We need a coolant pump for machine tool builders, the upright kind that stands on the tank lid with its pump end hanging in the liquid. They're tired of pumps that leak onto the lid once grit has got at them, so ours has to live with fine chips in emulsion or thin cutting oil up to 60 °C, for five years of two shifts (say 20,000 hours) without being opened. They want 300 l/min at 3 bar in emulsion. Operators will shut the valve on it, or open every nozzle at once, and neither may hurt the pump or trip the motor.

It has to drop into the lids they already cut: a 140 mm round opening with four M6 threads on a 160 mm circle. It can hang at most 230 mm into the tank and stand 550 mm above the lid, and the liquid can fall to 100 mm below the lid. Strainers screw into a G2 inlet, the delivery pipe is G1 1/2, and they want a G1/4 port for a gauge. Some bring the pipe down from above beside the motor, others lead it off sideways, and I don't want two pumps for that. Supply is three-phase, 60 Hz, 230 or 460 V, through half-inch conduit. The motor gets splashed and hosed, so IP55, and no fingers in anything that turns.

Fitters lift it in with a small hoist, so keep it under 55 kg. We'd build about 3,000 a year, and I'd like each to cost us no more than $700 to make.

# The design

**What the lid opening decides**

The duty is 300 l/min at 3 bar, about 31 m of head in emulsion, and everything below the lid must pass a 140 mm hole. A two-pole motor at 60 Hz turns at about 3,500 rpm. With vanes that leave at 23 degrees, a slip factor of 0.84 and a hydraulic efficiency of 0.75, one impeller would need a rim speed of about 24 m/s, or a diameter of 130 mm. That leaves 5 mm a side for clearance, passage and iron wall. It doesn't fit, so I take two stages.

Two impellers of 110 mm run at 20.2 m/s at the rim. The flow leaves the 10 mm high vanes at 1.8 m/s radially, so each stage gives 20.2 × (0.84 × 20.2 − 1.8 / tan 23°) / 9.81 = 26 m. Two at 0.75 make 39 m, or 3.8 bar. That margin covers a worse efficiency than I assume.

There is no room beside the impellers for a collecting passage, so the liquid leaves upward. Each shroud stops at 49 mm radius, 6 mm short of the turned vane line, inside a bore of 58 mm radius. The ring between them, less the vane ends, is about 2,600 mm², close to the 2,550 mm² of the eye. Nine guide vanes in the stage casing lead the first stage's flow over a disc to the second eye. The second stage feeds a volute whose roof winds up to a 38 mm riser inside the column. The largest immersed diameter is 139 mm.

An open inlet would admit a finger once the pump is lifted out, so a guard screws into its G2 thread, and a strainer can take its place. Four bars stand 8 mm apart in its 52 mm bore and leave about 1,580 mm². At 300 l/min the liquid passes them at 3.2 m/s. Even if all that speed is lost, it costs 0.5 m of the 8 m of head in hand. Two pins between the bars tighten the guard until its 4 mm rim meets the cover.

**Open nozzles and a shut valve**

With everything open I expect about 600 l/min. The same formula with twice the radial speed gives 17.5 m a stage, so the liquid takes 0.01 m³/s × 9,810 × 35 = 3.4 kW, and disc friction brings that to an estimated 3.6 kW. A 3 kW motor would trip; I build for 3.7 kW, which is 10.1 N m.

Against a shut valve I estimate 4.7 bar. I rate the casings for 5 bar and will test them at 7.5. Round the pump body's joint bore, above its rim, the wall is 64 − 58 = 6 mm, so the hoop stress in the test is 0.75 × 58 / 6 = 7 MPa, and 9.5 where a tie hole in the stage casing leaves 4.6 mm, little for grey iron. Six M6 × 100 screws run from the inlet cover through the stage casing into the pump body. At 7.5 bar over a 58 mm radius each carries 1,320 N, or 66 MPa. One set of screws closes both joints and saves a pair of bolted flanges, which the cost aim favours.

**Keeping grit away from seals**

A mechanical seal in the liquid would hold pressure, but its faces would run in chips. Instead nothing touches below the motor. A hardened stainless sleeve of 27.55 mm turns in a bronze bush of 28 mm, and the 0.225 mm gap a side, a little less once the bush is pressed in, throttles the pressure. What leaks rises into an open column and falls back to the tank through four slots of 9 × 28 mm below the flange. A single window of 30 × 28 mm would admit a finger, and its 840 mm² would drain no better than the slots' 1,000 mm². Another slot, 27 × 8 mm and above the lid, could let spray out, so it needs a baffle. A rubber ring throws off what climbs the shaft. The motor's own lip seals then see splash but no pressure.

For the same reason there is no bearing at the bottom of the shaft. Both impellers hang from the motor's lower bearing, the farther one 267 mm below it. One shaft serves motor and pump. A bought flange motor would save tooling, but it would need a coupling and a separate bearing for the thrust.

One stage's pressure over its eye is 2,550 mm² × 0.235 N/mm² = 600 N, so the pair pulls down with about 1,200 N; I design for 1,500. A 7306 angular contact bearing takes it. With rotor weight and preload the thrust is 1,700 N, the equivalent load with an assumed 300 N of radial load is 0.35 × 300 + 0.57 × 1,700 = 1,070 N, and with a rating of 32 kN the fatigue life is over 120,000 hours. The upper 6205 floats against a wave washer, so heat can lengthen the shaft.

The shaft is C45. Beside the upper keyway a circle of 16.5 mm remains, which gives 11.5 MPa at full torque. Its bending, fatigue and critical speed have yet to be worked out.

**One outlet for two pipe directions**

A fixed upright outlet would need a second casting for side piping. I cut the joint between branch and elbow at 45 degrees, with its screws on a 60 × 36 mm rectangle. Turned half round, the same elbow points sideways. Upright, its axis stands 172 mm from the shaft, so a 48 mm pipe clears the 112 mm radius of the fan cover by 36 mm.

**The motor above the lid**

The stator is shrunk into a finned aluminium housing, 0.2 mm tight. Aluminium outgrows steel by about 0.0017 mm per degree on this diameter, so it grips to about 140 °C. The fan blows down the fins. Its grille has 8 mm holes, and a ring on the end shield splits the air's way out into two 8 mm slots, too narrow for a finger.

The winding has nine leads on nine studs. Five brass links set it for 230 or 460 V, so one motor serves both supplies. Metal collars inside the box gasket carry the earth path, and their seats stay unpainted.

**Processes at 3,000 a year**

The pump casings, the elbow and the motor flange are sand-cast grey iron: patterns are cheap at this volume, cores make the waterways, and paint protects the surface. Stainless castings would resist coolant better, but the $700 aim rules them out. The impellers are brass and open on one side, so their vanes draw from the sand without a core.

Housing, end shield, terminal box and lid are die-cast A380. That suits thin fins and lugs, keeps weight down, and asks for draft and slides. Laminations are stamped, the cage is cast into the rotor in A356, fan, terminal board and inlet guard are injection moulded, and the fan cover is drawn from 1 mm sheet. Bearings, seals, O-rings, circlips, keys, shims, screws and the conduit adapter are bought.

**Building it from the motor down**

1. Press the lower seal into the motor flange. Shrink the rotor on the shaft, hang the bore circlip on it, fit the lower bearing, lower the rotor in and spring the bore circlip into its groove.
2. Lower the hot-fitted housing and stator over it. Add upper bearing, wave washer, end shield, fan and cover, then the terminal box.
3. From below, add splash ring, pump body with bush, running sleeve, upper impeller, spacer, stage casing and lower impeller. Each impeller gets its own shim, picked for a 0.4 mm vane gap.
4. Hold the shaft by its 10 mm flats, lock two nuts, close the inlet cover, screw in the inlet guard and fit the elbow.

**Check against the brief**

- 300 l/min at 3 bar: 3.8 bar calculated; to be tested.
- Shut valve: rated 5 bar against an estimated 4.7; to be tested, and the rating raised if it's more. Whether the bush leak carries off the heat must be calculated.
- All nozzles open: an estimated 3.6 kW of 3.7, a thin margin; to be tested, also in cutting oil. If the motor is overloaded, the impellers must be turned down.
- Lid: as drawn, 139 mm through the 140 mm opening, 7 mm holes on the 160 mm circle. That is only 0.5 mm a side, and 0.2 mm where a tie screw's head turns a corner outward, less than sand castings vary, so the cast ribs and bosses must be turned to size and the tie screws given round 10 mm heads.
- Depth: met, 210 of 230 mm with the inlet guard; a strainer in its place has 24 mm, so the buyer must tell us its length. Height above the lid: met, 488 of 550 mm.
- Low level: at 100 mm below the lid the liquid stands 106 mm above the inlet face and covers the first impeller, so the pump primes; whether it draws in air at full flow is to be tested.
- G2, G1 1/2 and G1/4 ports, both pipe directions, half-inch conduit: met.
- 230 or 460 V, 60 Hz: provided by the links; to be tested.
- 20,000 hours: met for bearing fatigue, with over 120,000 calculated. Grease life, wear of the seal lips and wear by grit are to be tested.
- Coolant up to 60 °C: NBR seals chosen for it; to be tested.
- No leak onto the lid, and IP55: to be tested once the slot above the lid has its baffle.
- Fingers: met as drawn, above the lid and below it: no opening near a turning part is more than 9 mm across its narrow side, against a 12 mm test finger. The pump must be switched off before the inlet guard or a strainer is unscrewed. It can't be released until the guard and the drain slots are tested for clogging with chips.
- Mass: met, about 46 of 55 kg, with M8 lifting bosses on the housing.
- $700: not costed; parts and labour must be priced before release. Iron castings, coreless impellers and the single set of tie screws serve it.

Some weak spots stay open. Spigot and bearing play can add up to about 0.18 mm, nearly the whole bush gap, so those fits must be held and the shaft's bending added to the sum. The bush lives on leaking coolant, so the pump must not run dry: the buyer must be asked for a level switch. With no check valve, the pipe drains back at each stop, and whether it needs one is a second question to the buyer. The cage alloy conducts less well than pure aluminium and costs a little speed; if the motor falls short of 3,500 rpm at full load, the purer metal must replace it.

design.py (build123d, millimetres) builds the pieces and their assembly, and ends with product, the parts list, where each made piece names the folder of its shop programs. Its other words: bodies: what moves as one, the first standing still; joins: how the copies of a body hold; joints: a tree, each at 0 in the pose drawn; order: each copy with the way it comes from, and how far; show: about six seconds of the product at work; stands: false if it is held, hung or bolted down; mounted: what a wall, door or bench holds; in_place: wound, tied or threaded where it sits; yearly: how many are made in a year; spec: the ratings, loads, sizes and flows of such a product; harnesses: wires and cables with their ends, holds and runs, cut to length; tolerances: datums, sizes and fits that matter, by piece. Part 1 of 2:

FILE: design.py
"""Immersion coolant pump: two stages on the shaft of a 3.7 kW two-pole motor."""
import math
from functools import cache

from build123d import *


UP = (Align.CENTER, Align.CENTER, Align.MIN)
DOWN = (Align.CENTER, Align.CENTER, Align.MAX)
FLIP = Rot(180, 0, 0)
PLAY = 0.04  # off the diameter of a spigot or sliding seat
MOUTH = 0.6  # the chamfer of a recess, which clears the radius at the root of its spigot

# Pipe threads to ISO 228: major diameter, pitch, length
G2 = (59.61, 2.309, 24)
G1_1_2 = (47.8, 2.309, 22)
G1_4 = (13.16, 1.337, 14)

# Casing joints: a spigot on each piece enters the bore of the piece above, and the impeller runs over it
RIM_R, BOWL_R, ROOM_R = 69.5, 64, 56
SEAT_R, SEAT_H, SPIGOT_H = 58, 21, 6.5
GROOVE_R, GROOVE_Z, GROOVE_W = 56.45, 1.7, 2.7  # for an O-ring 112 x 2
TIE_R, TIES, TIE_START = 64, 6, 30
EYE_R, TIP_R, DISH = 28.5, 55, 10  # the dished face that the vanes run over

# Inlet cover and stage casing
COVER_H, NOZZLE_R, COVER_RIM_Z, COVER_LUG_Z = 49, 42.5, 42, 37
COVER_LUG = (5.6, 5.9, 7)  # the seat of a tie screw: lower and upper radius, height
GRATE_R, GRATE_T, GRATE_L, GRATE_BORE, GRATE_BAR, GRATE_GAP = 36, 4, 14, 26, 3, 8  # inlet guard: rim, length of thread, radius of bore, bars
STAGE_H, STAGE_RIM, STAGE_LIP, WAIST_R, BOWL_H, RIB_W = 78, 21, 8, 34.5, 46, 14
DISC_R, DISC_Z, DISC_T, CHANNEL_TOP, DISC_BORE, GUIDE_VANES = 47, 23, 4.5, 40, 28, 9

# Impeller
VANES, VANE_T, VANE_H, VANE_GAP, SHROUD_R, SHROUD_T = 7, 3.5, 10, 0.4, 49, 3.5
VANE_LINE = [(26, 0), (41, 52), (TIP_R - 0.5, 84)]  # radius and angle; it leaves at 23 degrees
HUB_R, HUB_L, HUB_BACK, SEAT_D = 16, 22, 1, 20
KEY_W, KEY_L, KEY_SHAFT, KEY_HUB = 6, 14, 3.5, 2.8  # DIN 6885
STUB_D, STUB_L, STUB_FLATS = 13, 8, 10  # a spanner holds the shaft here while the nuts are turned

# Pump body
BODY_H, NECK_R, WALL, BODY_RIM = 174, 53, 6, 10
FLANGE_R, FLANGE_Z, FLANGE_T, MOUNT_R, MOUNT_HOLE = 90, 79, 8, 80, 7
TOP_R, TOP_T, TOP_SCREW_R, TOP_SEAT_R, TOP_SEAT_H, SPOT_R = 70, 8, 61, 50, 4, 25
COLLECTOR_H, COLLECTOR_TILT, BOSS_H = 37, 6, 30
TONGUE_Z, TONGUE_ANGLE, VOLUTE_PITCH = 25, 150, 18
RISER_X, RISER_R, RISER_W, KNEE_Z = -41, 19, 60, 91
BRANCH_R, BRANCH_TILT, BRANCH_L, JOINT_TILT = 28.5, 55, 96, 45
SLOT_W, SLOT_H, SLOT_Z = 27, 8, 98
SCOOP_R, SCOOP_DEPTH, SCOOP_Z, ARROW_L, ARROW_W, ARROW_Z = 20, 1.5, 146, 26, 7, 130
BUSH_D, BUSH_BORE, BUSH_L, BUSH_Z, BUSH_HUB_R, BUSH_HUB_TOP = 34, 28, 24, 23, 23, 53
SLEEVE_L, SHIM_T = 30, 0.5  # each impeller has its own shim, picked at assembly to give the vane gap

# Elbow
PAD_T, PAD_HOLES, PAD_SPOTS, PAD_SPOT_R = 14, (60, 36), (86, 51), 22
PAD = [(38, -26, 8), (38, 26, 8), (0, 41, 25), (-38, 26, 8), (-38, -26, 8), (0, -41, 25)]
ELBOW_R, ELBOW_BORE_R, ELBOW_RUN, ELBOW_RISE, ELBOW_BEND = 27.5, 20.5, 74, 84, 55
SOCKET_R, SOCKET_H, SOCKET_BORE, SOCKET_DEPTH = 34, 36, 45, 28
GAUGE_R, GAUGE_Z, GAUGE_X, PLUG_OUT = 14, 32, 35, 9
FACE_GROOVE = (22.7, 26.7, 2.3)  # inner and outer radius, and depth; the outer wall grips an O-ring 48 x 3

# Motor flange
BELL_H, BELL_R, BELL_FOOT_R, BELL_RIB_R, BELL_LUG_T = 114, 90, 79.5, 95, 16
LUG_R, LUG_W, LUG_L = 101, 16, 22
REGISTER_R, REGISTER_H = 86, 5
LOWER_BEARING, LOWER_BEARING_Z, BELL_HUB_H = (30, 72, 19), 16, 44  # 7306 B, its back down to take the thrust
LOWER_SEAL, LOWER_SEAL_Z, SEAL_LEDGE = (28, 47, 7), 2, 3.5  # DIN 3760

# Housing and end shield
HOUSING_L, HOUSING_R, FIN_R, FIN_TIP, FIN_DRAFT, END_L = 182, 89.5, 109, 2.6, 1.5, 18
FIN_ROWS = {0: (7, 19), 90: (9, 14.5), 180: (7, 19), 270: (9, 14.5)}  # side: count, pitch
STAR_X, STAR_ARM, EAR_Y, EAR_Z, EARTH_PAD = 110, 13.5, 11, 7.5, (28.5, 115)
PLINTH_X, PLINTH_W, PLINTH_Z, PLINTH_SCREWS = 111.5, 80, 41, 64
LEAD_HOLE, LEAD_Z = (44, 18), 32
UPPER_BEARING, UPPER_BEARING_Z, WAVE_H = (25, 52, 15), 1, 2.4  # 6205
UPPER_SEAL, UPPER_SEAL_Z = (22, 40, 7), 19.5  # DIN 3760
SHIELD_RIM, SHIELD_LUG_T, SHIELD_HUB_H = 4, 8, 29
GUARD_R, GUARD_T = (97.5, 103), 3.5  # a ring that leaves two slots of 8 in the air's way out, too narrow for a finger

# Stator and rotor
CORE_R, CORE_BORE_R, CORE_L, AIR_GAP = 85, 46, 100, 0.5
SHRINK, LEDGE_R = 0.2, 84  # the housing grips the core up to 140 C, and has a ledge under it
SLOTS, SLOT_R, SLOT_AT, SLOT_SIDE, SLOT_MOUTH = 24, 5, 60, 11.5, 2.6
LINER_T, LINER_LEG, LINER_OUT, WEDGE_H, WEDGE_R = 0.3, 11.3, 3, 4, 0.8
END_TURN_R, END_TURN_L = (49, 74), 36
BARS, SKEW, RING_R, RING_H, ROTOR_BORE = 20, 360 / SLOTS, (21, 44.8), 22, 35

# Fan and its cover
FAN_R, FAN_BLADES, FAN_HUB_L, FAN_WALL = 88, 7, 25, 2.5
FAN_SEAT, FAN_FLAT, FAN_GRIP = 17, 7, 0.1  # the hub is pressed on, tight on round and flat
COWL_R, COWL_H, COWL_T, COWL_LAP = 112, 116, 1, 19
EAR_R = COWL_R - COWL_T - 0.25  # its seats on the housing
COWL_SKIN = [(COWL_R, 89, 80), (80.5, 113.6, 2), (79.3, COWL_H, 2.5)]  # the dome, then the raised grille
GRILLE_R, GRILLE_HOLE, GRILLE_PITCH = 68, 8, 10.5

# Terminal box
BOX_W, BOX_H, BOX_WALL, BOX_SCREWS, GASKET_T, GASKET_GAP = 111, 46, 3, 94, 2, 1.55
LID_SIDE, LID_H, LID_FLAT, LID_WALL, TOWER_D, TOWER_H, TOWER_SEAT = 6, 13, 72, 2.5, 15, 15, 9
ENTRY_X, ENTRY_Z, ENTRY_FACE, ADAPTER_D, ADAPTER_L = 19, 22, 52.5, 24, 26
BOARD_Y, BOARD_Z, BOARD_H, BOARD_SCREWS, STUD_PITCH, BARRIER_T, BARRIER_H = 18, 17, 7, 78, 20, 2, 10
WINDOW, WINDOW_Y, EARTH_AT, LINK_T = (48, 20), -15, (-42, -14), 1
SKIM, SKIM_IN, SKIM_UNDER = 0.3, 12, 10  # depth and diameters of the spot faces that stay bare for the earth path
PLATE = (19, 120, 0.5, 2)  # width, length, thickness, corner

# Heights above the floor
COVER_Z = GRATE_T  # the rim of the inlet guard is lowest
STAGE_Z = COVER_Z + COVER_H
BODY_Z = STAGE_Z + STAGE_H
BELL_Z = BODY_Z + BODY_H
HOUSING_Z = BELL_Z + BELL_H
SHIELD_Z = HOUSING_Z + HOUSING_L
CORE_Z = HOUSING_Z + (HOUSING_L - CORE_L) / 2
IMPELLER_Z = [z + SPIGOT_H + VANE_GAP + VANE_H + SHROUD_T for z in (STAGE_Z, BODY_Z)]  # the backs of the shrouds
HUB_Z = [z + HUB_BACK - HUB_L for z in IMPELLER_Z]
SPACER_Z, SLEEVE_Z = [z + HUB_L + SHIM_T for z in HUB_Z]
SHAFT_Z = HUB_Z[0] - 21 - STUB_L
FAN_Z = SHIELD_Z + SHIELD_HUB_H + 4
FAN_CLIP_Z = FAN_Z + FAN_HUB_L + 0.1

# The shaft, from its lower end: diameter, and the height at which that step ends
SHAFT_STEPS = [(d, z - SHAFT_Z) for d, z in [
    (STUB_D, SHAFT_Z + STUB_L),
    (16, HUB_Z[0] + 1),  # M16 x 1.5
    (SEAT_D - PLAY / 2, SLEEVE_Z + SLEEVE_L),
    (25, BELL_Z - 6),
    (LOWER_SEAL[0], BELL_Z + LOWER_BEARING_Z - 6),
    (LOWER_BEARING[0] + 0.01, BELL_Z + LOWER_BEARING_Z + LOWER_BEARING[2]),  # k5
    (38, CORE_Z),
    (ROTOR_BORE + 0.05, CORE_Z + CORE_L + 4),
    (31, SHIELD_Z + UPPER_BEARING_Z),
    (UPPER_BEARING[0] + 0.01, SHIELD_Z + UPPER_BEARING_Z + UPPER_BEARING[2]),  # k5
    (UPPER_SEAL[0], FAN_Z),
    (FAN_SEAT, FAN_Z + FAN_HUB_L + 4)]]
SHAFT_GROOVES = [(d, z - SHAFT_Z, width) for d, z, width in [  # diameter, from, width
    (13.7, HUB_Z[0] - 2, 3), (SEAT_D - 0.6, SLEEVE_Z + SLEEVE_L - 2, 2),  # reliefs, of the thread and of the impellers' shoulder
    (28.6, BELL_Z + LOWER_BEARING_Z - 1.6, 1.6), (16.2, FAN_CLIP_Z, 1.1)]]  # DIN 471
KEYS_Z = [z + HUB_L / 2 - SHAFT_Z for z in HUB_Z]


def polar(r, angle):
    return r * math.cos(math.radians(angle)), r * math.sin(math.radians(angle))


def ring_of(r, count, start=0):
    return [polar(r, start + 360 * i / count) for i in range(count)]


def corners(w, h):
    return [(i * w / 2, j * h / 2) for i, j in ((1, 1), (-1, 1), (-1, -1), (1, -1))]


def square(width, radius):
    return [(x, y, radius) for x, y in corners(width, width)]


def outline(points):
    """A face through corners (u, v), or (u, v, radius) where the corner is rounded."""
    with BuildSketch() as face:
        Polygon(*[p[:2] for p in points], align=None)
        for u, v, *radius in points:
            if radius:
                fillet(face.vertices().sort_by_distance((u, v, 0))[0], radius[0])
    return face.sketch


def revolved(points):
    """A ring or disc about z, from its section (r, z)."""
    with BuildPart() as ring:
        with BuildSketch(Plane.XZ):
            add(outline(points))
        revolve(axis=Axis.Z)
    return ring.part


def tube(bore, outside, length, edge=0.0):
    with BuildPart() as ring:
        Cylinder(outside / 2, length, align=UP)
        Hole(bore / 2)
        if edge:
            chamfer(ring.edges().filter_by(GeomType.CIRCLE), edge)
    return ring.part


def pipe(radius, points, bend):
    """A round bar along a bent line (x, z)."""
    with BuildPart() as bar:
        with BuildLine() as path:
            FilletPolyline(*[(x, 0, z) for x, z in points], radius=bend)
        with BuildSketch(Plane(path.line @ 0, x_dir=(0, 1, 0), z_dir=path.line % 0)):
            Circle(radius)
        sweep()
    return bar.part


def web(points, thick):
    """A rib on the parting plane y = 0, drafted both ways."""
    with BuildPart() as rib:
        with BuildSketch(Plane.XZ):
            add(outline(points))
        extrude(amount=thick / 2, taper=12, both=True)
    return rib.part


def tapped(d, depth, pitch):
    """A blind tapped hole, down from z = 0: the thread at its major diameter, then the rest of the drilled hole."""
    r, floor = (d - pitch) / 2, -depth - 3 * pitch
    return revolved([(0, 0), (d / 2, 0), (d / 2, -depth), (r, -depth), (r, floor), (0, floor - 0.6 * r)])


def spigot(z):
    """The lower half of a casing joint at height z, from the rim inward, and the dished face under the impeller."""
    r, top = SEAT_R - PLAY / 2, z + SPIGOT_H
    return [(RIM_R, z), (r, z), (r, top - 1), (r - 0.4, top), (TIP_R, top), (EYE_R, top - DISH)]


def ring_groove(z):
    return Pos(0, 0, z + GROOVE_Z) * tube(2 * GROOVE_R, 2 * SEAT_R, GROOVE_W)


SEAT = [(SEAT_R + MOUTH, 0), (SEAT_R, 1.5), (SEAT_R, SEAT_H), (ROOM_R, SEAT_H + 2)]  # the upper half
TIE_HOLES = ring_of(TIE_R, TIES, TIE_START)


# ---------------------------------------------------------------- pump end

COVER_SKIN = [(NOZZLE_R, 29, 5), (55, 39, 5), (RIM_R, COVER_RIM_Z)]


def make_inlet_cover():
    d, _, length = G2
    with BuildPart() as cover:
        with Locations(*[(x, y, COVER_LUG_Z) for x, y in TIE_HOLES]):
            Cone(*COVER_LUG, align=UP)
        Cylinder(RIM_R, COVER_H, align=UP, mode=Mode.INTERSECT)
        add(revolved([(d / 2 + 1, 0), (NOZZLE_R - 1, 0), (NOZZLE_R, 1), *COVER_SKIN, *spigot(COVER_H), (EYE_R, length), (d / 2, length), (d / 2, 1)]))
        add(ring_groove(COVER_H), mode=Mode.SUBTRACT)
        with Locations(*TIE_HOLES):
            Hole(3.3)
    return cover.part


def make_inlet_guard():
    """Its rim meets the inlet cover at z = 0, and its bars keep fingers from the shaft's end."""
    r = G2[0] / 2
    with BuildPart() as guard:
        with BuildSketch(Plane.XY.offset(-GRATE_T)), GridLocations(GRATE_BAR + GRATE_GAP, 0, 4, 1):
            Rectangle(GRATE_BAR, 2 * GRATE_R)
        extrude(amount=GRATE_T + 3, taper=1)
        Cylinder(GRATE_BORE + 1, 2 * GRATE_L, mode=Mode.INTERSECT)
        add(revolved([(GRATE_BORE, -GRATE_T), (GRATE_R - 0.1, -GRATE_T), (GRATE_R, 0), (r, 0), (r, GRATE_L - 1.5), (r - 1.5, GRATE_L), (GRATE_BORE + 0.35, GRATE_L)]))
    return guard.part


STAGE_SKIN = [(RIM_R, STAGE_RIM), (BOWL_R, STAGE_RIM + 1, 2), (BOWL_R, BOWL_H, 14), (WAIST_R, BOWL_H, 3),
              (WAIST_R, 68, 4), (53, 76, 4), (55, 58, 2.5),  # hollow under the dish
              (BOWL_R - 1, 58, 5), (RIM_R, STAGE_H - STAGE_LIP)]


@cache
def stage_outside():
    with BuildPart() as stage:
        add(revolved([(0, 0), (RIM_R, 0), *STAGE_SKIN, *spigot(STAGE_H), (0, STAGE_H + SPIGOT_H - DISH)]))
        with BuildSketch(Plane.XY.offset(2)):
            with PolarLocations(RIM_R - 6.8, TIES, TIE_START):
                RectangleRounded(13, RIB_W, 5.5)
            with PolarLocations((WAIST_R + TIE_R) / 2 - 1, TIES, TIE_START):
                Rectangle(TIE_R - WAIST_R, WALL)
        extrude(amount=STAGE_H - 4)
    return stage.part


@cache
def stage_room():
    """The impeller's room, the channels between the guide vanes, which widen inward over the disc, and the eye of the next stage."""
    top = DISC_Z + DISC_T
    with BuildPart() as room:
        add(revolved([(0, 0), (ROOM_R, 0), (ROOM_R, CHANNEL_TOP, 7), (EYE_R, CHANNEL_TOP, 6), (EYE_R, STAGE_H), (0, STAGE_H)]))
        add(revolved([(0, DISC_Z), (DISC_R, DISC_Z, 2), (DISC_R, top, 2), (19, top, 5), (18, top + 7), (0, top + 7)]), mode=Mode.SUBTRACT)
        with BuildSketch(Plane.XY.offset(DISC_Z + 1)):
            with BuildLine(mode=Mode.PRIVATE) as spine:
                ThreePointArc(polar(37, 0), polar(DISC_R, 11), polar(ROOM_R + 2, 36))
            with PolarLocations(0, GUIDE_VANES):
                SlotArc(spine.line.edge(), 4.5)
        extrude(amount=CHANNEL_TOP - DISC_Z, mode=Mode.SUBTRACT)
    return room.part


def make_stage_casing():
    with BuildPart() as stage:
        add(stage_outside())
        add([stage_room(), ring_groove(STAGE_H)], mode=Mode.SUBTRACT)
        add(revolved([(ROOM_R - 1, 0), *SEAT]), mode=Mode.SUBTRACT)
        Hole(DISC_BORE / 2)
        with Locations(*TIE_HOLES):
            Hole(3.3)
    return stage.part


# The shroud ends short of the vanes: the liquid leaves between their ends, upward, and the thrust is less
IMPELLER_HUB = [(HUB_R, HUB_BACK - HUB_L), (HUB_R + 0.5, -SHROUD_T, 6), (SHROUD_R - 0.2, -SHROUD_T), (SHROUD_R, 0)]
VANE_EDGE = [(EYE_R, -SHROUD_T - VANE_H - DISH), (TIP_R, -SHROUD_T - VANE_H)]


@cache
def impeller_vanes():
    """As cast; curved back for a clockwise turn, as seen from the fan."""
    with BuildPart() as vanes:
        with BuildSketch(Plane.XY.offset(2)):
            with BuildLine(mode=Mode.PRIVATE) as spine:
                ThreePointArc(*[polar(*place) for place in VANE_LINE])
            with PolarLocations(0, VANES):
                SlotArc(spine.line.edge(), VANE_T + 0.8)
        extrude(amount=VANE_EDGE[0][1] - 4, taper=1.2)
    return vanes.part


def make_impeller():
    nose = VANE_EDGE[0][1]
    with BuildPart() as impeller:
        add(impeller_vanes())
        add(revolved([(0, nose), *VANE_EDGE, (TIP_R, 0), (0, 0)]), mode=Mode.INTERSECT)
        add(revolved([(0, HUB_BACK - HUB_L), *IMPELLER_HUB, (HUB_R + HUB_BACK, 0), (HUB_R, HUB_BACK), (0, HUB_BACK)]))
        Hole(SEAT_D / 2)
        Box(SEAT_D / 2 + KEY_HUB, KEY_W, 3 * HUB_L, align=(Align.MIN, Align.CENTER, Align.CENTER), mode=Mode.SUBTRACT)
    return impeller.part


SPACER = (SEAT_D, DISC_BORE - 0.7, HUB_Z[1] - SPACER_Z, 0.5)  # bore, outside, length, chamfer of this and the next two
SLEEVE = (SEAT_D, BUSH_BORE - 0.45, SLEEVE_L, 0.5)
BUSH = (BUSH_BORE, BUSH_D + 0.05, BUSH_L, 0.5)
SPLASH = (23, 52, 5)  # stretched on the shaft


def make_spacer_sleeve():
    return tube(*SPACER)


def make_running_sleeve():
    return tube(*SLEEVE)


def make_throttle_bush():
    return tube(*BUSH)


def make_splash_ring():
    return tube(*SPLASH)


def along_branch(length):
    run, rise = polar(length, 90 + BRANCH_TILT)
    return RISER_X + run, KNEE_Z + rise


def slanted(x, z, tilt):
    """A plane through (x, 0, z) whose normal leans from +z toward -x; its own x is the product's y."""
    nx, nz = polar(1, 90 + tilt)
    return Plane((x, 0, z), x_dir=(0, 1, 0), z_dir=(nx, 0, nz))


BODY_JOINT = slanted(*along_branch(BRANCH_L), JOINT_TILT)
ELBOW_JOINT = slanted(*polar(ELBOW_RUN, JOINT_TILT - 90), JOINT_TILT)
TOP_HOLES, MOUNT_HOLES = ring_of(TOP_SCREW_R, 4, 45), ring_of(MOUNT_R, 4, 45)
SPOTS = ring_of(TOP_SCREW_R - 6 + SPOT_R, 4, 45)
BODY_BORE = [(BUSH_D / 2, BUSH_Z), (BUSH_D / 2, BUSH_Z + BUSH_L), (BUSH_D / 2 - 2, BUSH_Z + BUSH_L), (BUSH_D / 2 - 2, BUSH_HUB_TOP + 1)]


def riser(radius, length):
    return pipe(radius, [(RISER_X, TONGUE_Z - 1), (RISER_X, KNEE_Z), along_branch(length)], 26)


def collector(radius, height, edge):
    """Its roof rises toward the riser."""
    with BuildPart() as drum:
        with Locations((0, 0, 3)):
            Cylinder(radius, 2 * height, align=UP)
        split(bisect_by=slanted(0, height, -COLLECTOR_TILT), keep=Keep.BOTTOM)
        fillet(drum.faces().sort_by(Axis.Z)[-1].edges(), edge)
    return drum.part


def ramp(height):
    """What lies under a roof that is so high at the tongue, and winds up from there with the flow to the riser."""
    with BuildPart() as under:
        with BuildLine():
            Helix(VOLUTE_PITCH, VOLUTE_PITCH * (TONGUE_ANGLE + 180) / 360, SEAT_R, lefthand=True)
        with BuildSketch(Plane.XZ), Locations((SEAT_R, height + 1)):
            Rectangle(SEAT_R - BUSH_D / 2, height + VOLUTE_PITCH, align=Align.MAX)
        sweep(is_frenet=True)
        Cylinder(BOWL_R, 2 * height)
    return under.part.rotate(Axis.Z, TONGUE_ANGLE)


def pad(thick):
    """A flange of the elbow joint, up from z = 0, with a back that is drafted both ways."""
    with BuildPart() as flange:
        with BuildSketch(Plane.XZ):
            add(outline([(-40, 0), (40, 0), (40, thick - 0.8), (0, thick), (-40, thick - 0.8)]))
        extrude(amount=45, both=True)
        extrude(outline(PAD), amount=thick + 1, dir=(0, 0, 1), mode=Mode.INTERSECT)
    return flange.part


def tie_bosses():
    """Each is round about its hole and drawn out with draft toward the parting; their tops slope up to the collector."""
    stub = outline([(5.3, 5.3, 5.1), (-5.3, 5.3, 5.1), (-6.1, -TIE_R / 2), (6.1, -TIE_R / 2)])
    with BuildPart() as bosses:
        with BuildSketch(Plane.XY.offset(3)), Locations(*[Location((x, y, 0), (0, 0, 180 * (y < 0))) for x, y in TIE_HOLES]):
            add(stub)
        extrude(amount=2 * BOSS_H)
        add(revolved([(0, 0), (RIM_R + 1, 0), (RIM_R + 1, BOSS_H - 1), (BOWL_R - 3, COLLECTOR_H - 2), (0, COLLECTOR_H + 4)]), mode=Mode.INTERSECT)
    return bosses.part


def rotation_arrow():
    with BuildPart() as arrow:
        with BuildSketch(Plane.XZ.offset(NECK_R - 3)), Locations((0, ARROW_Z)):
            add(outline([(-ARROW_L / 2, -0.8), (ARROW_L / 2, -ARROW_W / 2), (ARROW_L / 2, ARROW_W / 2), (-ARROW_L / 2, 0.8)]))
        extrude(amount=4, taper=5)
        Cylinder(NECK_R + 0.8, BODY_H, align=UP, mode=Mode.INTERSECT)
    return arrow.part


def gabled(radius, thick):
    """A disc up from z = 0, whose top is drafted both ways from the parting y = 0."""
    with BuildPart() as disc:
        with BuildSketch(Plane.YZ):
            add(outline([(-radius - 1, 0), (radius + 1, 0), (radius + 1, thick), (0, thick + radius / 50, 200), (-radius - 1, thick)]))
        extrude(amount=radius + 1, both=True)
        Cylinder(radius, 2 * thick + radius, mode=Mode.INTERSECT)
    return disc.part


@cache
def body_outside():
    top, under = FLANGE_Z + FLANGE_T, BODY_H - TOP_T
    with BuildPart() as body:
        add(Pos(0, 0, FLANGE_Z) * gabled(FLANGE_R, FLANGE_T - 1))  # its top has draft
        fillet(body.edges().filter_by_position(Axis.Z, top - 2, top + 2).filter_by(GeomType.LINE, reverse=True), 2.5)
        add(revolved([(0, FLANGE_Z), (NECK_R, FLANGE_Z), (NECK_R, under - 2), (TOP_R, under - 0.5), (TOP_R, BODY_H), (0, BODY_H)]))
        with BuildSketch(slanted(RISER_X, KNEE_Z, BRANCH_TILT).offset(-12)):
            Circle(BRANCH_R)
        extrude(amount=12 + BRANCH_L - PAD_T / 2)
        split(bisect_by=Plane.XY.offset(FLANGE_Z))
        neck_and_branch = body.faces().filter_by(lambda face: face.geom_type == GeomType.CYLINDER and face.radius in (NECK_R, BRANCH_R))
        fillet(neck_and_branch.edges().filter_by(lambda edge: edge.geom_type in (GeomType.ELLIPSE, GeomType.BSPLINE) and edge.center().Z > FLANGE_Z + 1), 5)
        with PolarLocations(NECK_R - SCOOP_DEPTH + SCOOP_R, 4, 45):  # room for the key under the screws
            add(revolved([(0, SCOOP_Z - SCOOP_R), (SCOOP_R, SCOOP_Z - SCOOP_R + 12, 12), (SCOOP_R, under - 3), (0, under - 3)]), mode=Mode.SUBTRACT)
        add(rotation_arrow())
        add(revolved([(0, 0), (RIM_R, 0), (RIM_R, BODY_RIM - 1), (NECK_R, BODY_RIM + 2), (NECK_R, FLANGE_Z - 9, 3), (RIM_R, FLANGE_Z - 6), (RIM_R, FLANGE_Z), (0, FLANGE_Z)]))
        add(collector(BOWL_R, COLLECTOR_H, 7))
        with BuildSketch(Plane.XY.offset(3)) as lobe:  # round the riser
            Rectangle(2 * RIM_R, RISER_W, align=(Align.MAX, Align.CENTER))
            Circle(RIM_R - 3, mode=Mode.INTERSECT)
            fillet(lobe.vertices().group_by(Axis.X)[0], 8)
        extrude(amount=FLANGE_Z - 4)
        add(tie_bosses())
        add(BODY_JOINT.location * FLIP * pad(PAD_T))
        add(web([(NECK_R - 5, 20), (61, 20), (66, top - 2), (63, under + 1), (NECK_R - 5, under + 1)], 6))
        add(web([(8 - NECK_R, 112), (-101, 146), (-88, BODY_H - 2), (8 - NECK_R, BODY_H - 1)], 22))
    return body.part


@cache
def body_waterway():
    """Impeller room, volute, riser and branch."""
    with BuildPart() as room:
        add(collector(ROOM_R, COLLECTOR_H - WALL, 2))
        Cylinder(ROOM_R, 3, align=UP)
        Cylinder(NECK_R - WALL, BUSH_HUB_TOP, align=UP)
        add(ramp(TONGUE_Z), mode=Mode.INTERSECT)
        add(riser(RISER_R, BRANCH_L + 25))
        with Locations((0, 0, BUSH_Z)):
            Cylinder(BUSH_HUB_R, BUSH_HUB_TOP - BUSH_Z, align=UP, mode=Mode.SUBTRACT)
    return room.part


@cache
def body_chamber():
    """The room round the shaft, open to the tank, into which the bush leaks."""
    with BuildPart() as room:
        with Locations((0, 0, BUSH_Z)):
            Cylinder(NECK_R - WALL, BODY_H - BUSH_Z, align=UP)
            Cylinder(BUSH_HUB_R, BUSH_HUB_TOP - BUSH_Z, align=UP, mode=Mode.SUBTRACT)
        add([ramp(TONGUE_Z + WALL), riser(RISER_R + WALL, BRANCH_L)], mode=Mode.SUBTRACT)
    return room.part


@cache
def body_windows():
    with BuildPart() as windows:
        with BuildSketch(Plane.XZ.offset(NECK_R + 5)):
            with Locations((0, SLOT_Z)):
                RectangleRounded(SLOT_W + 1, SLOT_H + 1, 2)
        extrude(amount=-18, taper=3)
        with BuildSketch(Plane.XZ.offset(-NECK_R - 5)):  # back to the tank
            with GridLocations(13, 0, 4, 1), Locations((10, 53)):  # slots too narrow for a finger
                RectangleRounded(9, 28, 2)
        extrude(amount=26, taper=3)
    return windows.part


def make_pump_body():
    with BuildPart() as body:
        add(body_outside())
        add([body_waterway(), body_chamber(), body_windows()], mode=Mode.SUBTRACT)
        add([revolved([(ROOM_R - 1, 0), *SEAT]), revolved([(0, BUSH_Z), *BODY_BORE, (0, BUSH_HUB_TOP + 1)])], mode=Mode.SUBTRACT)
        with Locations((0, 0, BODY_H)):
            Cylinder(TOP_SEAT_R, TOP_SEAT_H, align=DOWN, mode=Mode.SUBTRACT)
            Cone(TOP_SEAT_R, TOP_SEAT_R + MOUTH, MOUTH, align=DOWN, mode=Mode.SUBTRACT)
        with Locations(*[(x, y, BODY_H) for x, y in TOP_HOLES]):
            Cylinder(3.3, TOP_T, align=DOWN, mode=Mode.SUBTRACT)
        with Locations(*[(x, y, BODY_H - TOP_T) for x, y in SPOTS]):  # flat seats for the screw heads
            Cylinder(SPOT_R, 4, align=DOWN, mode=Mode.SUBTRACT)
        with Locations(*[(x, y, FLANGE_Z) for x, y in MOUNT_HOLES]):
            Cylinder(MOUNT_HOLE / 2, FLANGE_T + 2, align=UP, mode=Mode.SUBTRACT)
        with Locations(*[Location((x, y, 0), (180, 0, 0)) for x, y in TIE_HOLES]):
            add(tapped(6, 13, 1), mode=Mode.SUBTRACT)
        with Locations(BODY_JOINT), Locations(*corners(*PAD_HOLES)):
            Cylinder(4, PAD_T, align=DOWN, mode=Mode.SUBTRACT)  # M8
    return body.part


def elbow_line(before, after):
    return [polar(ELBOW_RUN + before, JOINT_TILT - 90), (0, 0), (0, ELBOW_RISE + after)]


GAUGE_FACE = slanted(-GAUGE_X, GAUGE_Z, 90)


@cache
def elbow_outside():
    neck = ELBOW_RISE - SOCKET_H
    with BuildPart() as elbow:
        add(pipe(ELBOW_R, elbow_line(-5, -10), ELBOW_BEND))
        add(revolved([(0, neck - 14), (ELBOW_R - 1, neck - 14), (SOCKET_R, neck, 6), (SOCKET_R, ELBOW_RISE - 1), (SOCKET_R - 1, ELBOW_RISE), (0, ELBOW_RISE)]))
        add(ELBOW_JOINT * pad(PAD_T + 1.3))
        with BuildSketch(GAUGE_FACE):
            Circle(GAUGE_R - 1)
        extrude(amount=-18, taper=-5)
        add(web([(20, 48), (33, 48), (35, 19), (70, -17), (55, -32), (15, 5)], 9))
        add(web([(-4, -27), (17, -70), (30, -57)], 9))
    return elbow.part


def make_elbow():
    inner, outer, deep = FACE_GROOVE
    with BuildPart() as elbow:
        add(elbow_outside())
        add(pipe(ELBOW_BORE_R, elbow_line(1, 1), ELBOW_BEND), mode=Mode.SUBTRACT)
        with Locations((0, 0, ELBOW_RISE)):
            r, length = G1_1_2[0] / 2, G1_1_2[2]
            add(revolved([(0, 0), (r + 1, 0), (r, -1), (r, -length), (SOCKET_BORE / 2, -length), (SOCKET_BORE / 2, -SOCKET_DEPTH), (ELBOW_BORE_R - 2, -SOCKET_DEPTH - 4), (0, -SOCKET_DEPTH - 4)]), mode=Mode.SUBTRACT)
        with Locations(GAUGE_FACE):
            Cylinder(G1_4[0] / 2, GAUGE_X - 15, align=DOWN, mode=Mode.SUBTRACT)
        with Locations(ELBOW_JOINT):
            add(tube(2 * inner, 2 * outer, deep), mode=Mode.SUBTRACT)
            with Locations(*corners(*PAD_HOLES)):
                Cylinder(4.5, PAD_T + 2, align=UP, mode=Mode.SUBTRACT)
            with Locations(*[(x, y, PAD_T) for x, y in corners(*PAD_SPOTS)]):  # flat seats for the washers
                Cylinder(PAD_SPOT_R, 3, align=UP, mode=Mode.SUBTRACT)
    return elbow.part


# ---------------------------------------------------------------- motor

def seal_seat(r, mouth, floor, end):
    """From the bearing's side: a lead-in, the seat, and the ledge that the seal is pressed against."""
    return [(r + 0.4, mouth), (r, mouth + math.copysign(1.1, floor - mouth)), (r, floor), (r - SEAL_LEDGE, floor), (r - SEAL_LEDGE, end)]


LUG_HOLES, FLOOR_HOLES = ring_of(LUG_R, 4), corners(PLINTH_SCREWS, PLINTH_SCREWS)
BELL_SKIN = [(TOP_R, 4), (BELL_FOOT_R - 3, 4), (BELL_FOOT_R - 0.4, 6), (BELL_FOOT_R, 21, 10), (BELL_R - 1.6, 33, 16), (BELL_R, BELL_H)]
BELL_ROOM = [(REGISTER_R - 4, BELL_H + REGISTER_H), (REGISTER_R - 6.5, 37, 12), (72, 25, 8), (71, 8, 5), (44.5, 8, 4), (43, BELL_HUB_H)]
BELL_BORE = [(LOWER_BEARING[1] / 2 + 0.5, BELL_HUB_H), (LOWER_BEARING[1] / 2, BELL_HUB_H - 1.5), (LOWER_BEARING[1] / 2, LOWER_BEARING_Z), (31, LOWER_BEARING_Z),
             (31, LOWER_BEARING_Z - 2), *seal_seat(LOWER_SEAL[1] / 2, LOWER_BEARING_Z - 2, LOWER_SEAL_Z, -3)]
BELL_GROOVE = (75, LOWER_BEARING_Z + LOWER_BEARING[2], 2.65)  # DIN 472: diameter, from, width
REGISTER = REGISTER_R - PLAY / 2


@cache
def bell_bosses():
    with BuildPart() as bosses:
        with BuildSketch(Plane.XY.offset(BELL_H)):
            with PolarLocations(LUG_R - 5, 4):
                RectangleRounded(10 + LUG_W, LUG_W, 7.5)
            Circle(REGISTER_R, mode=Mode.SUBTRACT)
        extrude(amount=-BELL_LUG_T, taper=1.5)
        with PolarLocations(BELL_RIB_R - 6.5, 4):
            add(revolved([(0, 32), (5.4, 32, 5), (7, BELL_H - 2), (0, BELL_H - 2)]))
        add(revolved([(0, 0), (REGISTER_R - 3, 0), (REGISTER_R - 3, BELL_H), (0, BELL_H)]), mode=Mode.SUBTRACT)
        with BuildSketch(Plane.XY.offset(6)):  # over the tapped holes
            with PolarLocations(TOP_SCREW_R + 6, 4, 45):
                SlotCenterToCenter(12, 16)
            Circle(76, mode=Mode.INTERSECT)
        extrude(amount=17, taper=3)
    return bosses.part


def make_motor_flange():
    spigot, top = TOP_SEAT_R - PLAY / 2, BELL_H + REGISTER_H
    with BuildPart() as bell:
        add(revolved([(spigot - 0.5, -3), (spigot, -2.5), (spigot, 0), (TOP_R, 0), *BELL_SKIN, (REGISTER, BELL_H), (REGISTER, top - 0.5), (REGISTER - 0.5, top), *BELL_ROOM, *BELL_BORE]))
        add(bell_bosses())
        with Locations((0, 0, BELL_GROOVE[1])):
            Cylinder(BELL_GROOVE[0] / 2, BELL_GROOVE[2], align=UP, mode=Mode.SUBTRACT)
        with Locations(*[(x, y, BELL_H) for x, y in LUG_HOLES]):
            Cylinder(3.3, BELL_LUG_T, align=DOWN, mode=Mode.SUBTRACT)
        with Locations(*[Location((x, y, 0), (180, 0, 0)) for x, y in TOP_HOLES]):
            add(tapped(6, 14, 1), mode=Mode.SUBTRACT)
    return bell.part


def boss(face, x, y, z, depth, draft=2):
    """A drafted boss on the housing's +x side, from its outer face at x inward."""
    with BuildPart() as stub:
        with BuildSketch(Plane.YZ.offset(x)), Locations((y, z)):
            add(face)
        extrude(amount=-depth, taper=-draft)
    return stub.part


def fin_tip(y):
    return math.sqrt(FIN_R ** 2 - y ** 2)


def housing_side(side):
    """Fins and bosses that one slide forms, as if on the +x side."""
    count, pitch = FIN_ROWS[side]
    places, middle, flare = [(i - count // 2) * pitch for i in range(count)], HOUSING_L / 2, 30 * math.tan(math.radians(FIN_DRAFT))
    with BuildPart() as row:
        with BuildSketch():
            for y in places:
                with Locations((fin_tip(y), y)):
                    add(outline([(0, -FIN_TIP / 2), (0, FIN_TIP / 2), (-30, FIN_TIP / 2 + flare), (-30, -FIN_TIP / 2 - flare)]))
        extrude(amount=HOUSING_L)
        if side:  # lifting boss, with the fins beside it cut back
            with BuildSketch(*[Plane.XZ.offset(y) for y in (-pitch, pitch)]), Locations((FIN_R + 1, middle)):
                add(outline([(0, -21), (0, 21), (-14, 14.5), (-14, -14.5)]))
            extrude(amount=pitch / 3, both=True, mode=Mode.SUBTRACT)
            star = [p for a in range(0, 360, 90) for p in ((*polar(STAR_ARM, a - 8), 1), (*polar(STAR_ARM, a + 8), 1), (*polar(6, a + 45), 6))]
            add(boss(outline(star), STAR_X, 0, middle, 24, 1.5))
        else:  # plinth of the terminal box, and the earthing pad
            with BuildSketch(Plane.YZ.offset(PLINTH_X), mode=Mode.PRIVATE) as pocket:
                RectangleRounded(PLINTH_W - 7, PLINTH_W - 7, 3)
                with GridLocations(PLINTH_SCREWS + 4, PLINTH_SCREWS + 4, 2, 2):
                    RectangleRounded(14, 14, 5, mode=Mode.SUBTRACT)
            add(boss(outline(square(PLINTH_W, 9)), PLINTH_X, 0, PLINTH_Z, 34, 1))
            add(boss(pocket.sketch_local, PLINTH_X, 0, PLINTH_Z, 34, -1.2), mode=Mode.SUBTRACT)
            add(boss(outline([(u, v, 2) for u, v in corners(18, 8)]), FIN_R - 5, *EARTH_PAD, 24, 1))
        for z, end in ((0, 1), (HOUSING_L, -1)):
            add([boss(outline(corners(FIN_TIP + 1.4, END_L)), fin_tip(y), y, z + end * END_L / 2, 30, FIN_DRAFT) for y in places if abs(y) > (0 if side or z else PLINTH_W / 2)])
            add(boss(outline(corners(LUG_W - 2, LUG_L)), LUG_R + LUG_W / 2, 0, z + end * LUG_L / 2, 24))
            if side or z:
                add(boss(outline([(u, v, 4) for u, v in corners(9, 8.2)]), COWL_R, EAR_Y, z + end * EAR_Z, 26, 1) & Cylinder(EAR_R, 3 * HOUSING_L, mode=Mode.PRIVATE))
                add(boss(outline(corners(pitch, 5)), fin_tip(pitch) - 1, pitch / 2, z + end * EAR_Z, 24, 1))
        if side == 270:  # two flat pads on a fin
            add([boss(outline([(u, v, 2) for u, v in corners(5.5, 23)]), fin_tip(3 * pitch) + 0.5, 3 * pitch, middle + dz, 24, 1) for dz in (-28, 28)])
    return row.part


@cache
def housing_outside():
    with BuildPart() as housing:
        Cylinder(HOUSING_R, HOUSING_L, align=UP)
        add([housing_side(side).rotate(Axis.Z, side) for side in FIN_ROWS])
        add([boss(outline([(u, v, 2) for u, v in corners(15, high)]), x, 0, z, 14, 4).rotate(Axis.Z, a) for a in range(45, 360, 90) for x, z, high in ((100, 16, 4), (98, 4, 6))])
        add([boss(outline(corners(13, 12)), 92.5, 0, 10, 8, 4).rotate(Axis.Z, a) for a in range(45, 360, 90)])
        Cylinder(2 * FIN_R, HOUSING_L, align=UP, mode=Mode.INTERSECT)
        add(boss(outline([(u, v, 5) for u, v in corners(*LEAD_HOLE)]), LUG_R + 12, 0, LEAD_Z, 40, -1.5), mode=Mode.SUBTRACT)
        with Locations(*STAR_TAPS):  # cored leads of the threads
            Cone(2.4, 3.2, 18, align=DOWN, mode=Mode.SUBTRACT)
        with Locations(*PLINTH_TAPS), Locations((0, 0, SKIM)):  # collars on which the box is screwed down
            Cone(4.85, 4.75, 3, align=DOWN)
            Cone(2, 2.48, 26, align=DOWN, mode=Mode.SUBTRACT)
    return housing.part


def radial(r, angle, z):
    """A place on the round, with its z pointing outward."""
    return Plane((*polar(r, angle), z), x_dir=(0, 0, 1), z_dir=(*polar(1, angle), 0)).location


EAR_ANGLE = math.degrees(math.asin(EAR_Y / EAR_R))
LUG_TAPS = [Rot(0, 0, side) * Location((LUG_R, 0, z), (turn, 0, 0)) for side in FIN_ROWS for z, turn in ((0, 180), (HOUSING_L, 0))]
STAR_TAPS = [radial(STAR_X, side, HOUSING_L / 2) for side in FIN_ROWS if side]
PLINTH_TAPS = [Location((PLINTH_X + GASKET_GAP + SKIM, y, PLINTH_Z + z), (0, 90, 0)) for y, z in FLOOR_HOLES]
EAR_TAPS = [radial(EAR_R, side + EAR_ANGLE, z) for side in FIN_ROWS for z in (EAR_Z, HOUSING_L - EAR_Z) if side or z > EAR_Z]
HOUSING_TAPS = [(place, *size) for places, size in (  # thread, depth, pitch
    (LUG_TAPS, (6, 14, 1)), (STAR_TAPS, (8, 13, 1.25)), (PLINTH_TAPS, (6, 14, 1)), (EAR_TAPS, (5, 11, 0.8)), ([Location((FIN_R - 5, *EARTH_PAD), (0, 90, 0))], (5, 9, 0.8))) for place in places]


def lug_coring():
    """The cored lead of a lug's thread and the pocket behind it, down from the housing's end."""
    with BuildPart() as pins:
        with BuildSketch(), Locations((HOUSING_R + 3 - LUG_R, 0)):
            RectangleRounded(5, 9, 2)
        extrude(amount=4 - LUG_L, taper=2.3)
        Cone(1.8, 2.35, 15, align=DOWN)
    return pins.part


LEDGE_Z, LEDGE_RELIEF = CORE_Z - HOUSING_Z, (CORE_R + 0.4, 2)  # the relief's radius and width
HOUSING_MOUTH = [(REGISTER_R + MOUTH, 0), (REGISTER_R, MOUTH), (REGISTER_R, REGISTER_H + 1)]
LOWER_BORE = [*HOUSING_MOUTH, (LEDGE_R, REGISTER_H + 4), (LEDGE_R, LEDGE_Z)]
UPPER_BORE = [*[(r, HOUSING_L - z) for r, z in [*HOUSING_MOUTH, (CORE_R, REGISTER_H + 4)]], (CORE_R, LEDGE_Z)]


def make_housing():
    with BuildPart() as housing:
        add(housing_outside())
        with Locations(*LUG_TAPS):
            add(lug_coring(), mode=Mode.SUBTRACT)
        add(revolved([(0, 0), *LOWER_BORE, *UPPER_BORE[::-1], (0, HOUSING_L)]), mode=Mode.SUBTRACT)
        with Locations((0, 0, LEDGE_Z)):
            Cylinder(*LEDGE_RELIEF, align=UP, mode=Mode.SUBTRACT)
        with Locations(*PLINTH_TAPS):
            Cylinder(SKIM_IN / 2, 1, align=UP, mode=Mode.SUBTRACT)
        add([place * tapped(d, depth, pitch) for place, d, depth, pitch in HOUSING_TAPS], mode=Mode.SUBTRACT)
    return housing.part


WAVE_TOP = UPPER_BEARING_Z + UPPER_BEARING[2] + WAVE_H
SHIELD_SKIN = [(HOUSING_R, SHIELD_RIM), (84.5, 4.5, 1), (83.5, 15, 4), (31.5, 15, 2), (31, WAVE_TOP + 4, 2), (25, WAVE_TOP + 4, 1), (24.8, SHIELD_HUB_H)]
SHIELD_ROOM = [(30.5, -2), (31.2, 11.5, 2), (80, 11.5, 2), (81.5, -REGISTER_H)]
SHIELD_BORE = [(UPPER_BEARING[1] / 2 + 0.4, -2), (UPPER_BEARING[1] / 2, -1), (UPPER_BEARING[1] / 2, WAVE_TOP),
               *seal_seat(UPPER_SEAL[1] / 2, WAVE_TOP, UPPER_SEAL_Z + UPPER_SEAL[2], SHIELD_HUB_H)]


@cache
def shield_lugs():
    """Lugs, finger guard and ribs."""
    with BuildPart() as lugs:
        with BuildSketch(Plane.XY.offset(SHIELD_RIM)):
            with PolarLocations(LUG_R - 6, 4):
                RectangleRounded(12 + LUG_W, LUG_W, 3)
            Circle(REGISTER_R - 3, mode=Mode.SUBTRACT)
        extrude(amount=SHIELD_LUG_T / 2, taper=3, both=True)
        inner, outer = GUARD_R
        add(revolved([(inner, SHIELD_RIM), (outer, SHIELD_RIM), (outer - 1.5, SHIELD_RIM + GUARD_T), (inner + 1.5, SHIELD_RIM + GUARD_T)]))
        with BuildSketch(Plane.XY.offset(12)), PolarLocations(56, 8):  # ribs
            Rectangle(52, 3)
        extrude(amount=-7, taper=3)
    return lugs.part


def make_end_shield():
    with BuildPart() as shield:
        add(revolved([(REGISTER - 0.5, -REGISTER_H), (REGISTER, 0.5 - REGISTER_H), (REGISTER, 0), (HOUSING_R - 0.2, 0), *SHIELD_SKIN, *SHIELD_BORE[::-1], *SHIELD_ROOM]))
        add(shield_lugs())
        with Locations(*LUG_HOLES):
            Hole(3.3)
    return shield.part


def stator_slot(inset, side=SLOT_SIDE):
    """A round-bottomed slot between parallel teeth, on the +x side."""
    half, r = 180 / SLOTS, SLOT_R - inset
    (bx, by), (dx, dy) = polar(r, 90 + half), polar(side, 180 + half)
    with BuildSketch() as slot:
        with BuildLine():
            ThreePointArc((SLOT_AT + bx, by), (SLOT_AT + r, 0), (SLOT_AT + bx, -by))
            Polyline((SLOT_AT + bx, by), (SLOT_AT + bx + dx, by + dy), (SLOT_AT + bx + dx, -by - dy), (SLOT_AT + bx, -by))
        make_face()
    return slot.sketch


def make_stator_core(stock=0.0):
    with BuildPart() as core:
        with BuildSketch():
            Circle(CORE_R + SHRINK / 2 + stock)
            Circle(CORE_BORE_R, mode=Mode.SUBTRACT)
            with PolarLocations(0, SLOTS):
                add(stator_slot(0), mode=Mode.SUBTRACT)
            with PolarLocations(CORE_BORE_R + 1, SLOTS):
                Rectangle(4, SLOT_MOUTH, mode=Mode.SUBTRACT)
        extrude(amount=CORE_L)
    return core.part


def make_slot_liner():
    with BuildPart() as liner:
        with BuildSketch(Plane.XY.offset(-LINER_OUT)):
            add(stator_slot(0, LINER_LEG))
            add(stator_slot(LINER_T, SLOT_SIDE + 1), mode=Mode.SUBTRACT)
        extrude(amount=CORE_L + 2 * LINER_OUT)
    return liner.part


@cache
def lined_slot():
    with BuildSketch() as room:
        add(stator_slot(LINER_T))
        fillet(room.vertices().group_by(Axis.X)[0], WEDGE_R)
    return room.sketch


WEDGE_X = lined_slot().bounding_box().min.X


def wedge_section():
    """A channel behind the tips of the teeth, whose legs lap inside those of the liner."""
    with BuildSketch() as channel:
        add(lined_slot())
        offset(amount=-LINER_T, mode=Mode.SUBTRACT)
        split(bisect_by=Plane.YZ.offset(WEDGE_X + WEDGE_H), keep=Keep.BOTTOM)
    return channel.sketch


def make_slot_wedge():
    with BuildPart() as wedge:
        with BuildSketch(Plane.XY.offset(-LINER_OUT)):
            add(wedge_section())
        extrude(amount=CORE_L + 2 * LINER_OUT)
    return wedge.part


def make_winding():  # its end turns include the paper between the phases and the lacing
    inner, outer = END_TURN_R
    coil_side = lined_slot() - wedge_section()
    with BuildPart() as winding:
        with BuildSketch(Plane.XY.offset(-END_TURN_L / 2)), PolarLocations(0, SLOTS):
            add(coil_side)
        extrude(amount=CORE_L + END_TURN_L)
        for z, way in ((0, -1), (CORE_L, 1)):
            near, far = z + way * (LINER_OUT + 2), z + way * END_TURN_L
            add(revolved([(inner, near), (outer, near, 7), (outer, far, 10), (inner, far, 10)]))
    return winding.part


def rotor_bars():
    """Skewed by one slot of the stator."""
    section = outline([(28.5, -1.3, 1.2), (44.4, -3.2, 2.7), (44.4, 3.2, 2.7), (28.5, 1.3, 1.2)])
    bar = Solid.extrude_linear_with_rotation(section.face(), (0, 0, 0), (0, 0, CORE_L), SKEW)
    return [bar.rotate(Axis.Z, i * 360 / BARS) for i in range(BARS)]


def make_rotor_core(stock=0.0):
    with BuildPart() as core:
        add(tube(ROTOR_BORE - 2 * stock, 2 * (CORE_BORE_R - AIR_GAP + stock), CORE_L))
        add(rotor_bars(), mode=Mode.SUBTRACT)
    return core.part


def make_rotor_cage():
    inner, outer = RING_R
    with BuildPart() as cage:
        add(rotor_bars())
        with Locations(FLIP, Pos(0, 0, CORE_L)):
            add(revolved([(inner, 0), (outer, 0), (outer - 1, RING_H, 3), (inner + 1.2, RING_H, 3)]))
    return cage.part


def shaft_profile(steps):
    """Corners (r, z) of a run of steps that grow from its first end. Each has a lead-in; that of a seal's track is to DIN 3760."""
    points, start = [], 0
    for d, end in steps:
        rise, run = (1.4, 3.5) if round(d) in (LOWER_SEAL[0], UPPER_SEAL[0]) else (0.6, 1)
        if not points or d / 2 - rise > points[-1][0] + 0.3:  # a shoulder is left under the lead-in
            points.append((d / 2 - rise, start))
        points += [(d / 2, start + run), (d / 2, end)]
        start = end
    return points[:-1]


def shaft_ends(steps):
    """The profiles of pump end and fan end, each measured from its own end to the thickest step."""
    collar = steps.index(max(steps))
    return shaft_profile(steps[:collar + 1]), shaft_profile([(steps[i][0], SHAFT_L - steps[i - 1][1]) for i in range(len(steps) - 1, collar - 1, -1)])


SHAFT_L = SHAFT_STEPS[-1][1]
CENTRE = [(0, 4), (4 * math.tan(math.radians(30)), 0)]  # a 60 degree centre hole


def make_shaft():
    pump_end, fan_end = shaft_ends(SHAFT_STEPS)
    with BuildPart() as shaft:
        add(revolved([*CENTRE, *pump_end, *[(r, SHAFT_L - z) for r, z in (CENTRE + fan_end)[::-1]]]))
        with BuildSketch(Plane.YZ), GridLocations(STUB_FLATS + STUB_D, 0, 2, 1):
            RectangleRounded(STUB_D, 2 * STUB_L, 2.5)
        extrude(amount=STUB_D, both=True, mode=Mode.SUBTRACT)
        for d, z, width in SHAFT_GROOVES:
            with Locations((0, 0, z)):
                add(tube(d, 32, width), mode=Mode.SUBTRACT)
        with BuildSketch(Plane.YZ.offset(SEAT_D / 2 - KEY_SHAFT)), Locations(*[(0, z) for z in KEYS_Z]):
            SlotOverall(KEY_L, KEY_W, rotation=90)
        extrude(amount=KEY_W, mode=Mode.SUBTRACT)
        with Locations((FAN_FLAT, 0, FAN_Z - SHAFT_Z)):  # the flat that drives the fan
            Box(SEAT_D, SEAT_D, 2 * FAN_HUB_L, align=(Align.MIN, Align.CENTER, Align.MIN), mode=Mode.SUBTRACT)
    return shaft.part

FAN_BACK = [(FAN_SEAT / 2 + 3.2, 14), (36, 14), (FAN_R, 8)]  # the underside of its disc


def make_fan():
    (hub, level), (knee, _), (_, rim) = FAN_BACK
    with BuildPart() as fan:
        with BuildSketch(Plane.XY.offset(rim)), PolarLocations((hub + FAN_R) / 2 - 1, FAN_BLADES):
            Rectangle(FAN_R - hub + 1, FAN_WALL + 0.3)
        extrude(amount=50, taper=0.7)
        add(revolved([(0, level + 1), (knee, level + 1), (FAN_R - 0.1, rim + 1), (FAN_R - 1, 32), (72, 42), (46, 42), (hub - 1, FAN_HUB_L - 3), (0, FAN_HUB_L - 3)]), mode=Mode.INTERSECT)
        add(revolved([(0, 0), (hub - 0.3, 0), *FAN_BACK, (FAN_R - 0.1, rim + FAN_WALL), (knee + 0.5, level + FAN_WALL), (hub, level + FAN_WALL), (hub - 0.3, FAN_HUB_L), (0, FAN_HUB_L)]))
        with BuildSketch(Plane.XY.offset(FAN_HUB_L / 2)) as bore:
            Circle((FAN_SEAT - FAN_GRIP) / 2)
            split(bisect_by=Plane.YZ.offset(FAN_FLAT - FAN_GRIP / 2), keep=Keep.BOTTOM)
        extrude(amount=FAN_HUB_L / 2, mode=Mode.SUBTRACT)
        extrude(bore.sketch, amount=-FAN_HUB_L / 2, taper=-0.6, mode=Mode.SUBTRACT)  # the lead-in
    return fan.part


GRILLE = [(i * GRILLE_PITCH, j * GRILLE_PITCH) for i in range(-7, 8) for j in range(-7, 8) if math.hypot(i, j) * GRILLE_PITCH < GRILLE_R]
COWL_SCREWS = [radial(COWL_R, side + EAR_ANGLE, COWL_LAP - EAR_Z) for side in FIN_ROWS]


def cowl_form(inset, skirt=0):
    """The fan cover as a solid, so far inside its outer face."""
    with BuildPart() as form:
        with BuildSketch(Plane.XZ):
            add(outline([(-5, -5 - skirt), (COWL_R, -5 - skirt), *COWL_SKIN, (-5, COWL_H)]))
            offset(amount=-inset)
            with Locations((0, -skirt)):
                Rectangle(COWL_R, COWL_H + skirt, align=Align.MIN, mode=Mode.INTERSECT)
        revolve(axis=Axis.Z)
    return form.part


def make_fan_cover():
    with BuildPart() as cowl:
        add(cowl_form(0))
        add(cowl_form(COWL_T), mode=Mode.SUBTRACT)
        with BuildSketch(Plane.XY.offset(COWL_H)), Locations(*GRILLE):
            RectangleRounded(GRILLE_HOLE, GRILLE_HOLE, 1)
        extrude(amount=-2 * COWL_T, mode=Mode.SUBTRACT)
        with Locations(*COWL_SCREWS):
            Cylinder(2.75, 6, mode=Mode.SUBTRACT)
    return cowl.part


def make_rating_plate():
    with BuildPart() as plate:
        with BuildSketch():
            RectangleRounded(*PLATE[:2], PLATE[3])
        extrude(amount=PLATE[2])
    return plate.part


# ---------------------------------------------------------------- terminal box

LID_HOLES = corners(BOX_SCREWS, BOX_SCREWS)
BOARD_HOLES = [(side * BOARD_SCREWS / 2, BOARD_Y) for side in (-1, 1)]
STUDS = [(i * STUD_PITCH, j * STUD_PITCH) for j in (-1, 0, 1) for i in (-1, 0, 1)]
ENTRY = Plane((ENTRY_X, -ENTRY_FACE, ENTRY_Z), x_dir=(1, 0, 0), z_dir=(0, -1, 0))
EARTH_Z, SEAT_Z = BOARD_Z - SKIM, BOX_WALL - SKIM
BOX_TAPS = [*[((x, y, BOX_H), 5, 12, 0.8) for x, y in LID_HOLES], *[((x, y, BOARD_Z), 4, 11, 0.7) for x, y in BOARD_HOLES], ((*EARTH_AT, EARTH_Z), 4, 11, 0.7)]


def box_room():
    with BuildPart() as room:
        with BuildSketch(Plane.XY.offset(BOX_H)):
            Rectangle(BOX_W - 2 * BOX_WALL - 2, BOX_W - 2 * BOX_WALL - 2)
            with GridLocations(BOX_SCREWS + 10, BOX_SCREWS + 10, 2, 2):
                RectangleRounded(20, 20, 5, mode=Mode.SUBTRACT)
        extrude(amount=BOX_WALL - BOX_H, taper=1.5)
        with BuildSketch(Plane.XY.offset(BOX_H)), Locations((ENTRY_X, -ENTRY_FACE)):  # a thicker wall for the entry's thread
            RectangleRounded(30, 15, 3)
        extrude(amount=-BOX_H, taper=-1.5, mode=Mode.SUBTRACT)
    return room.part
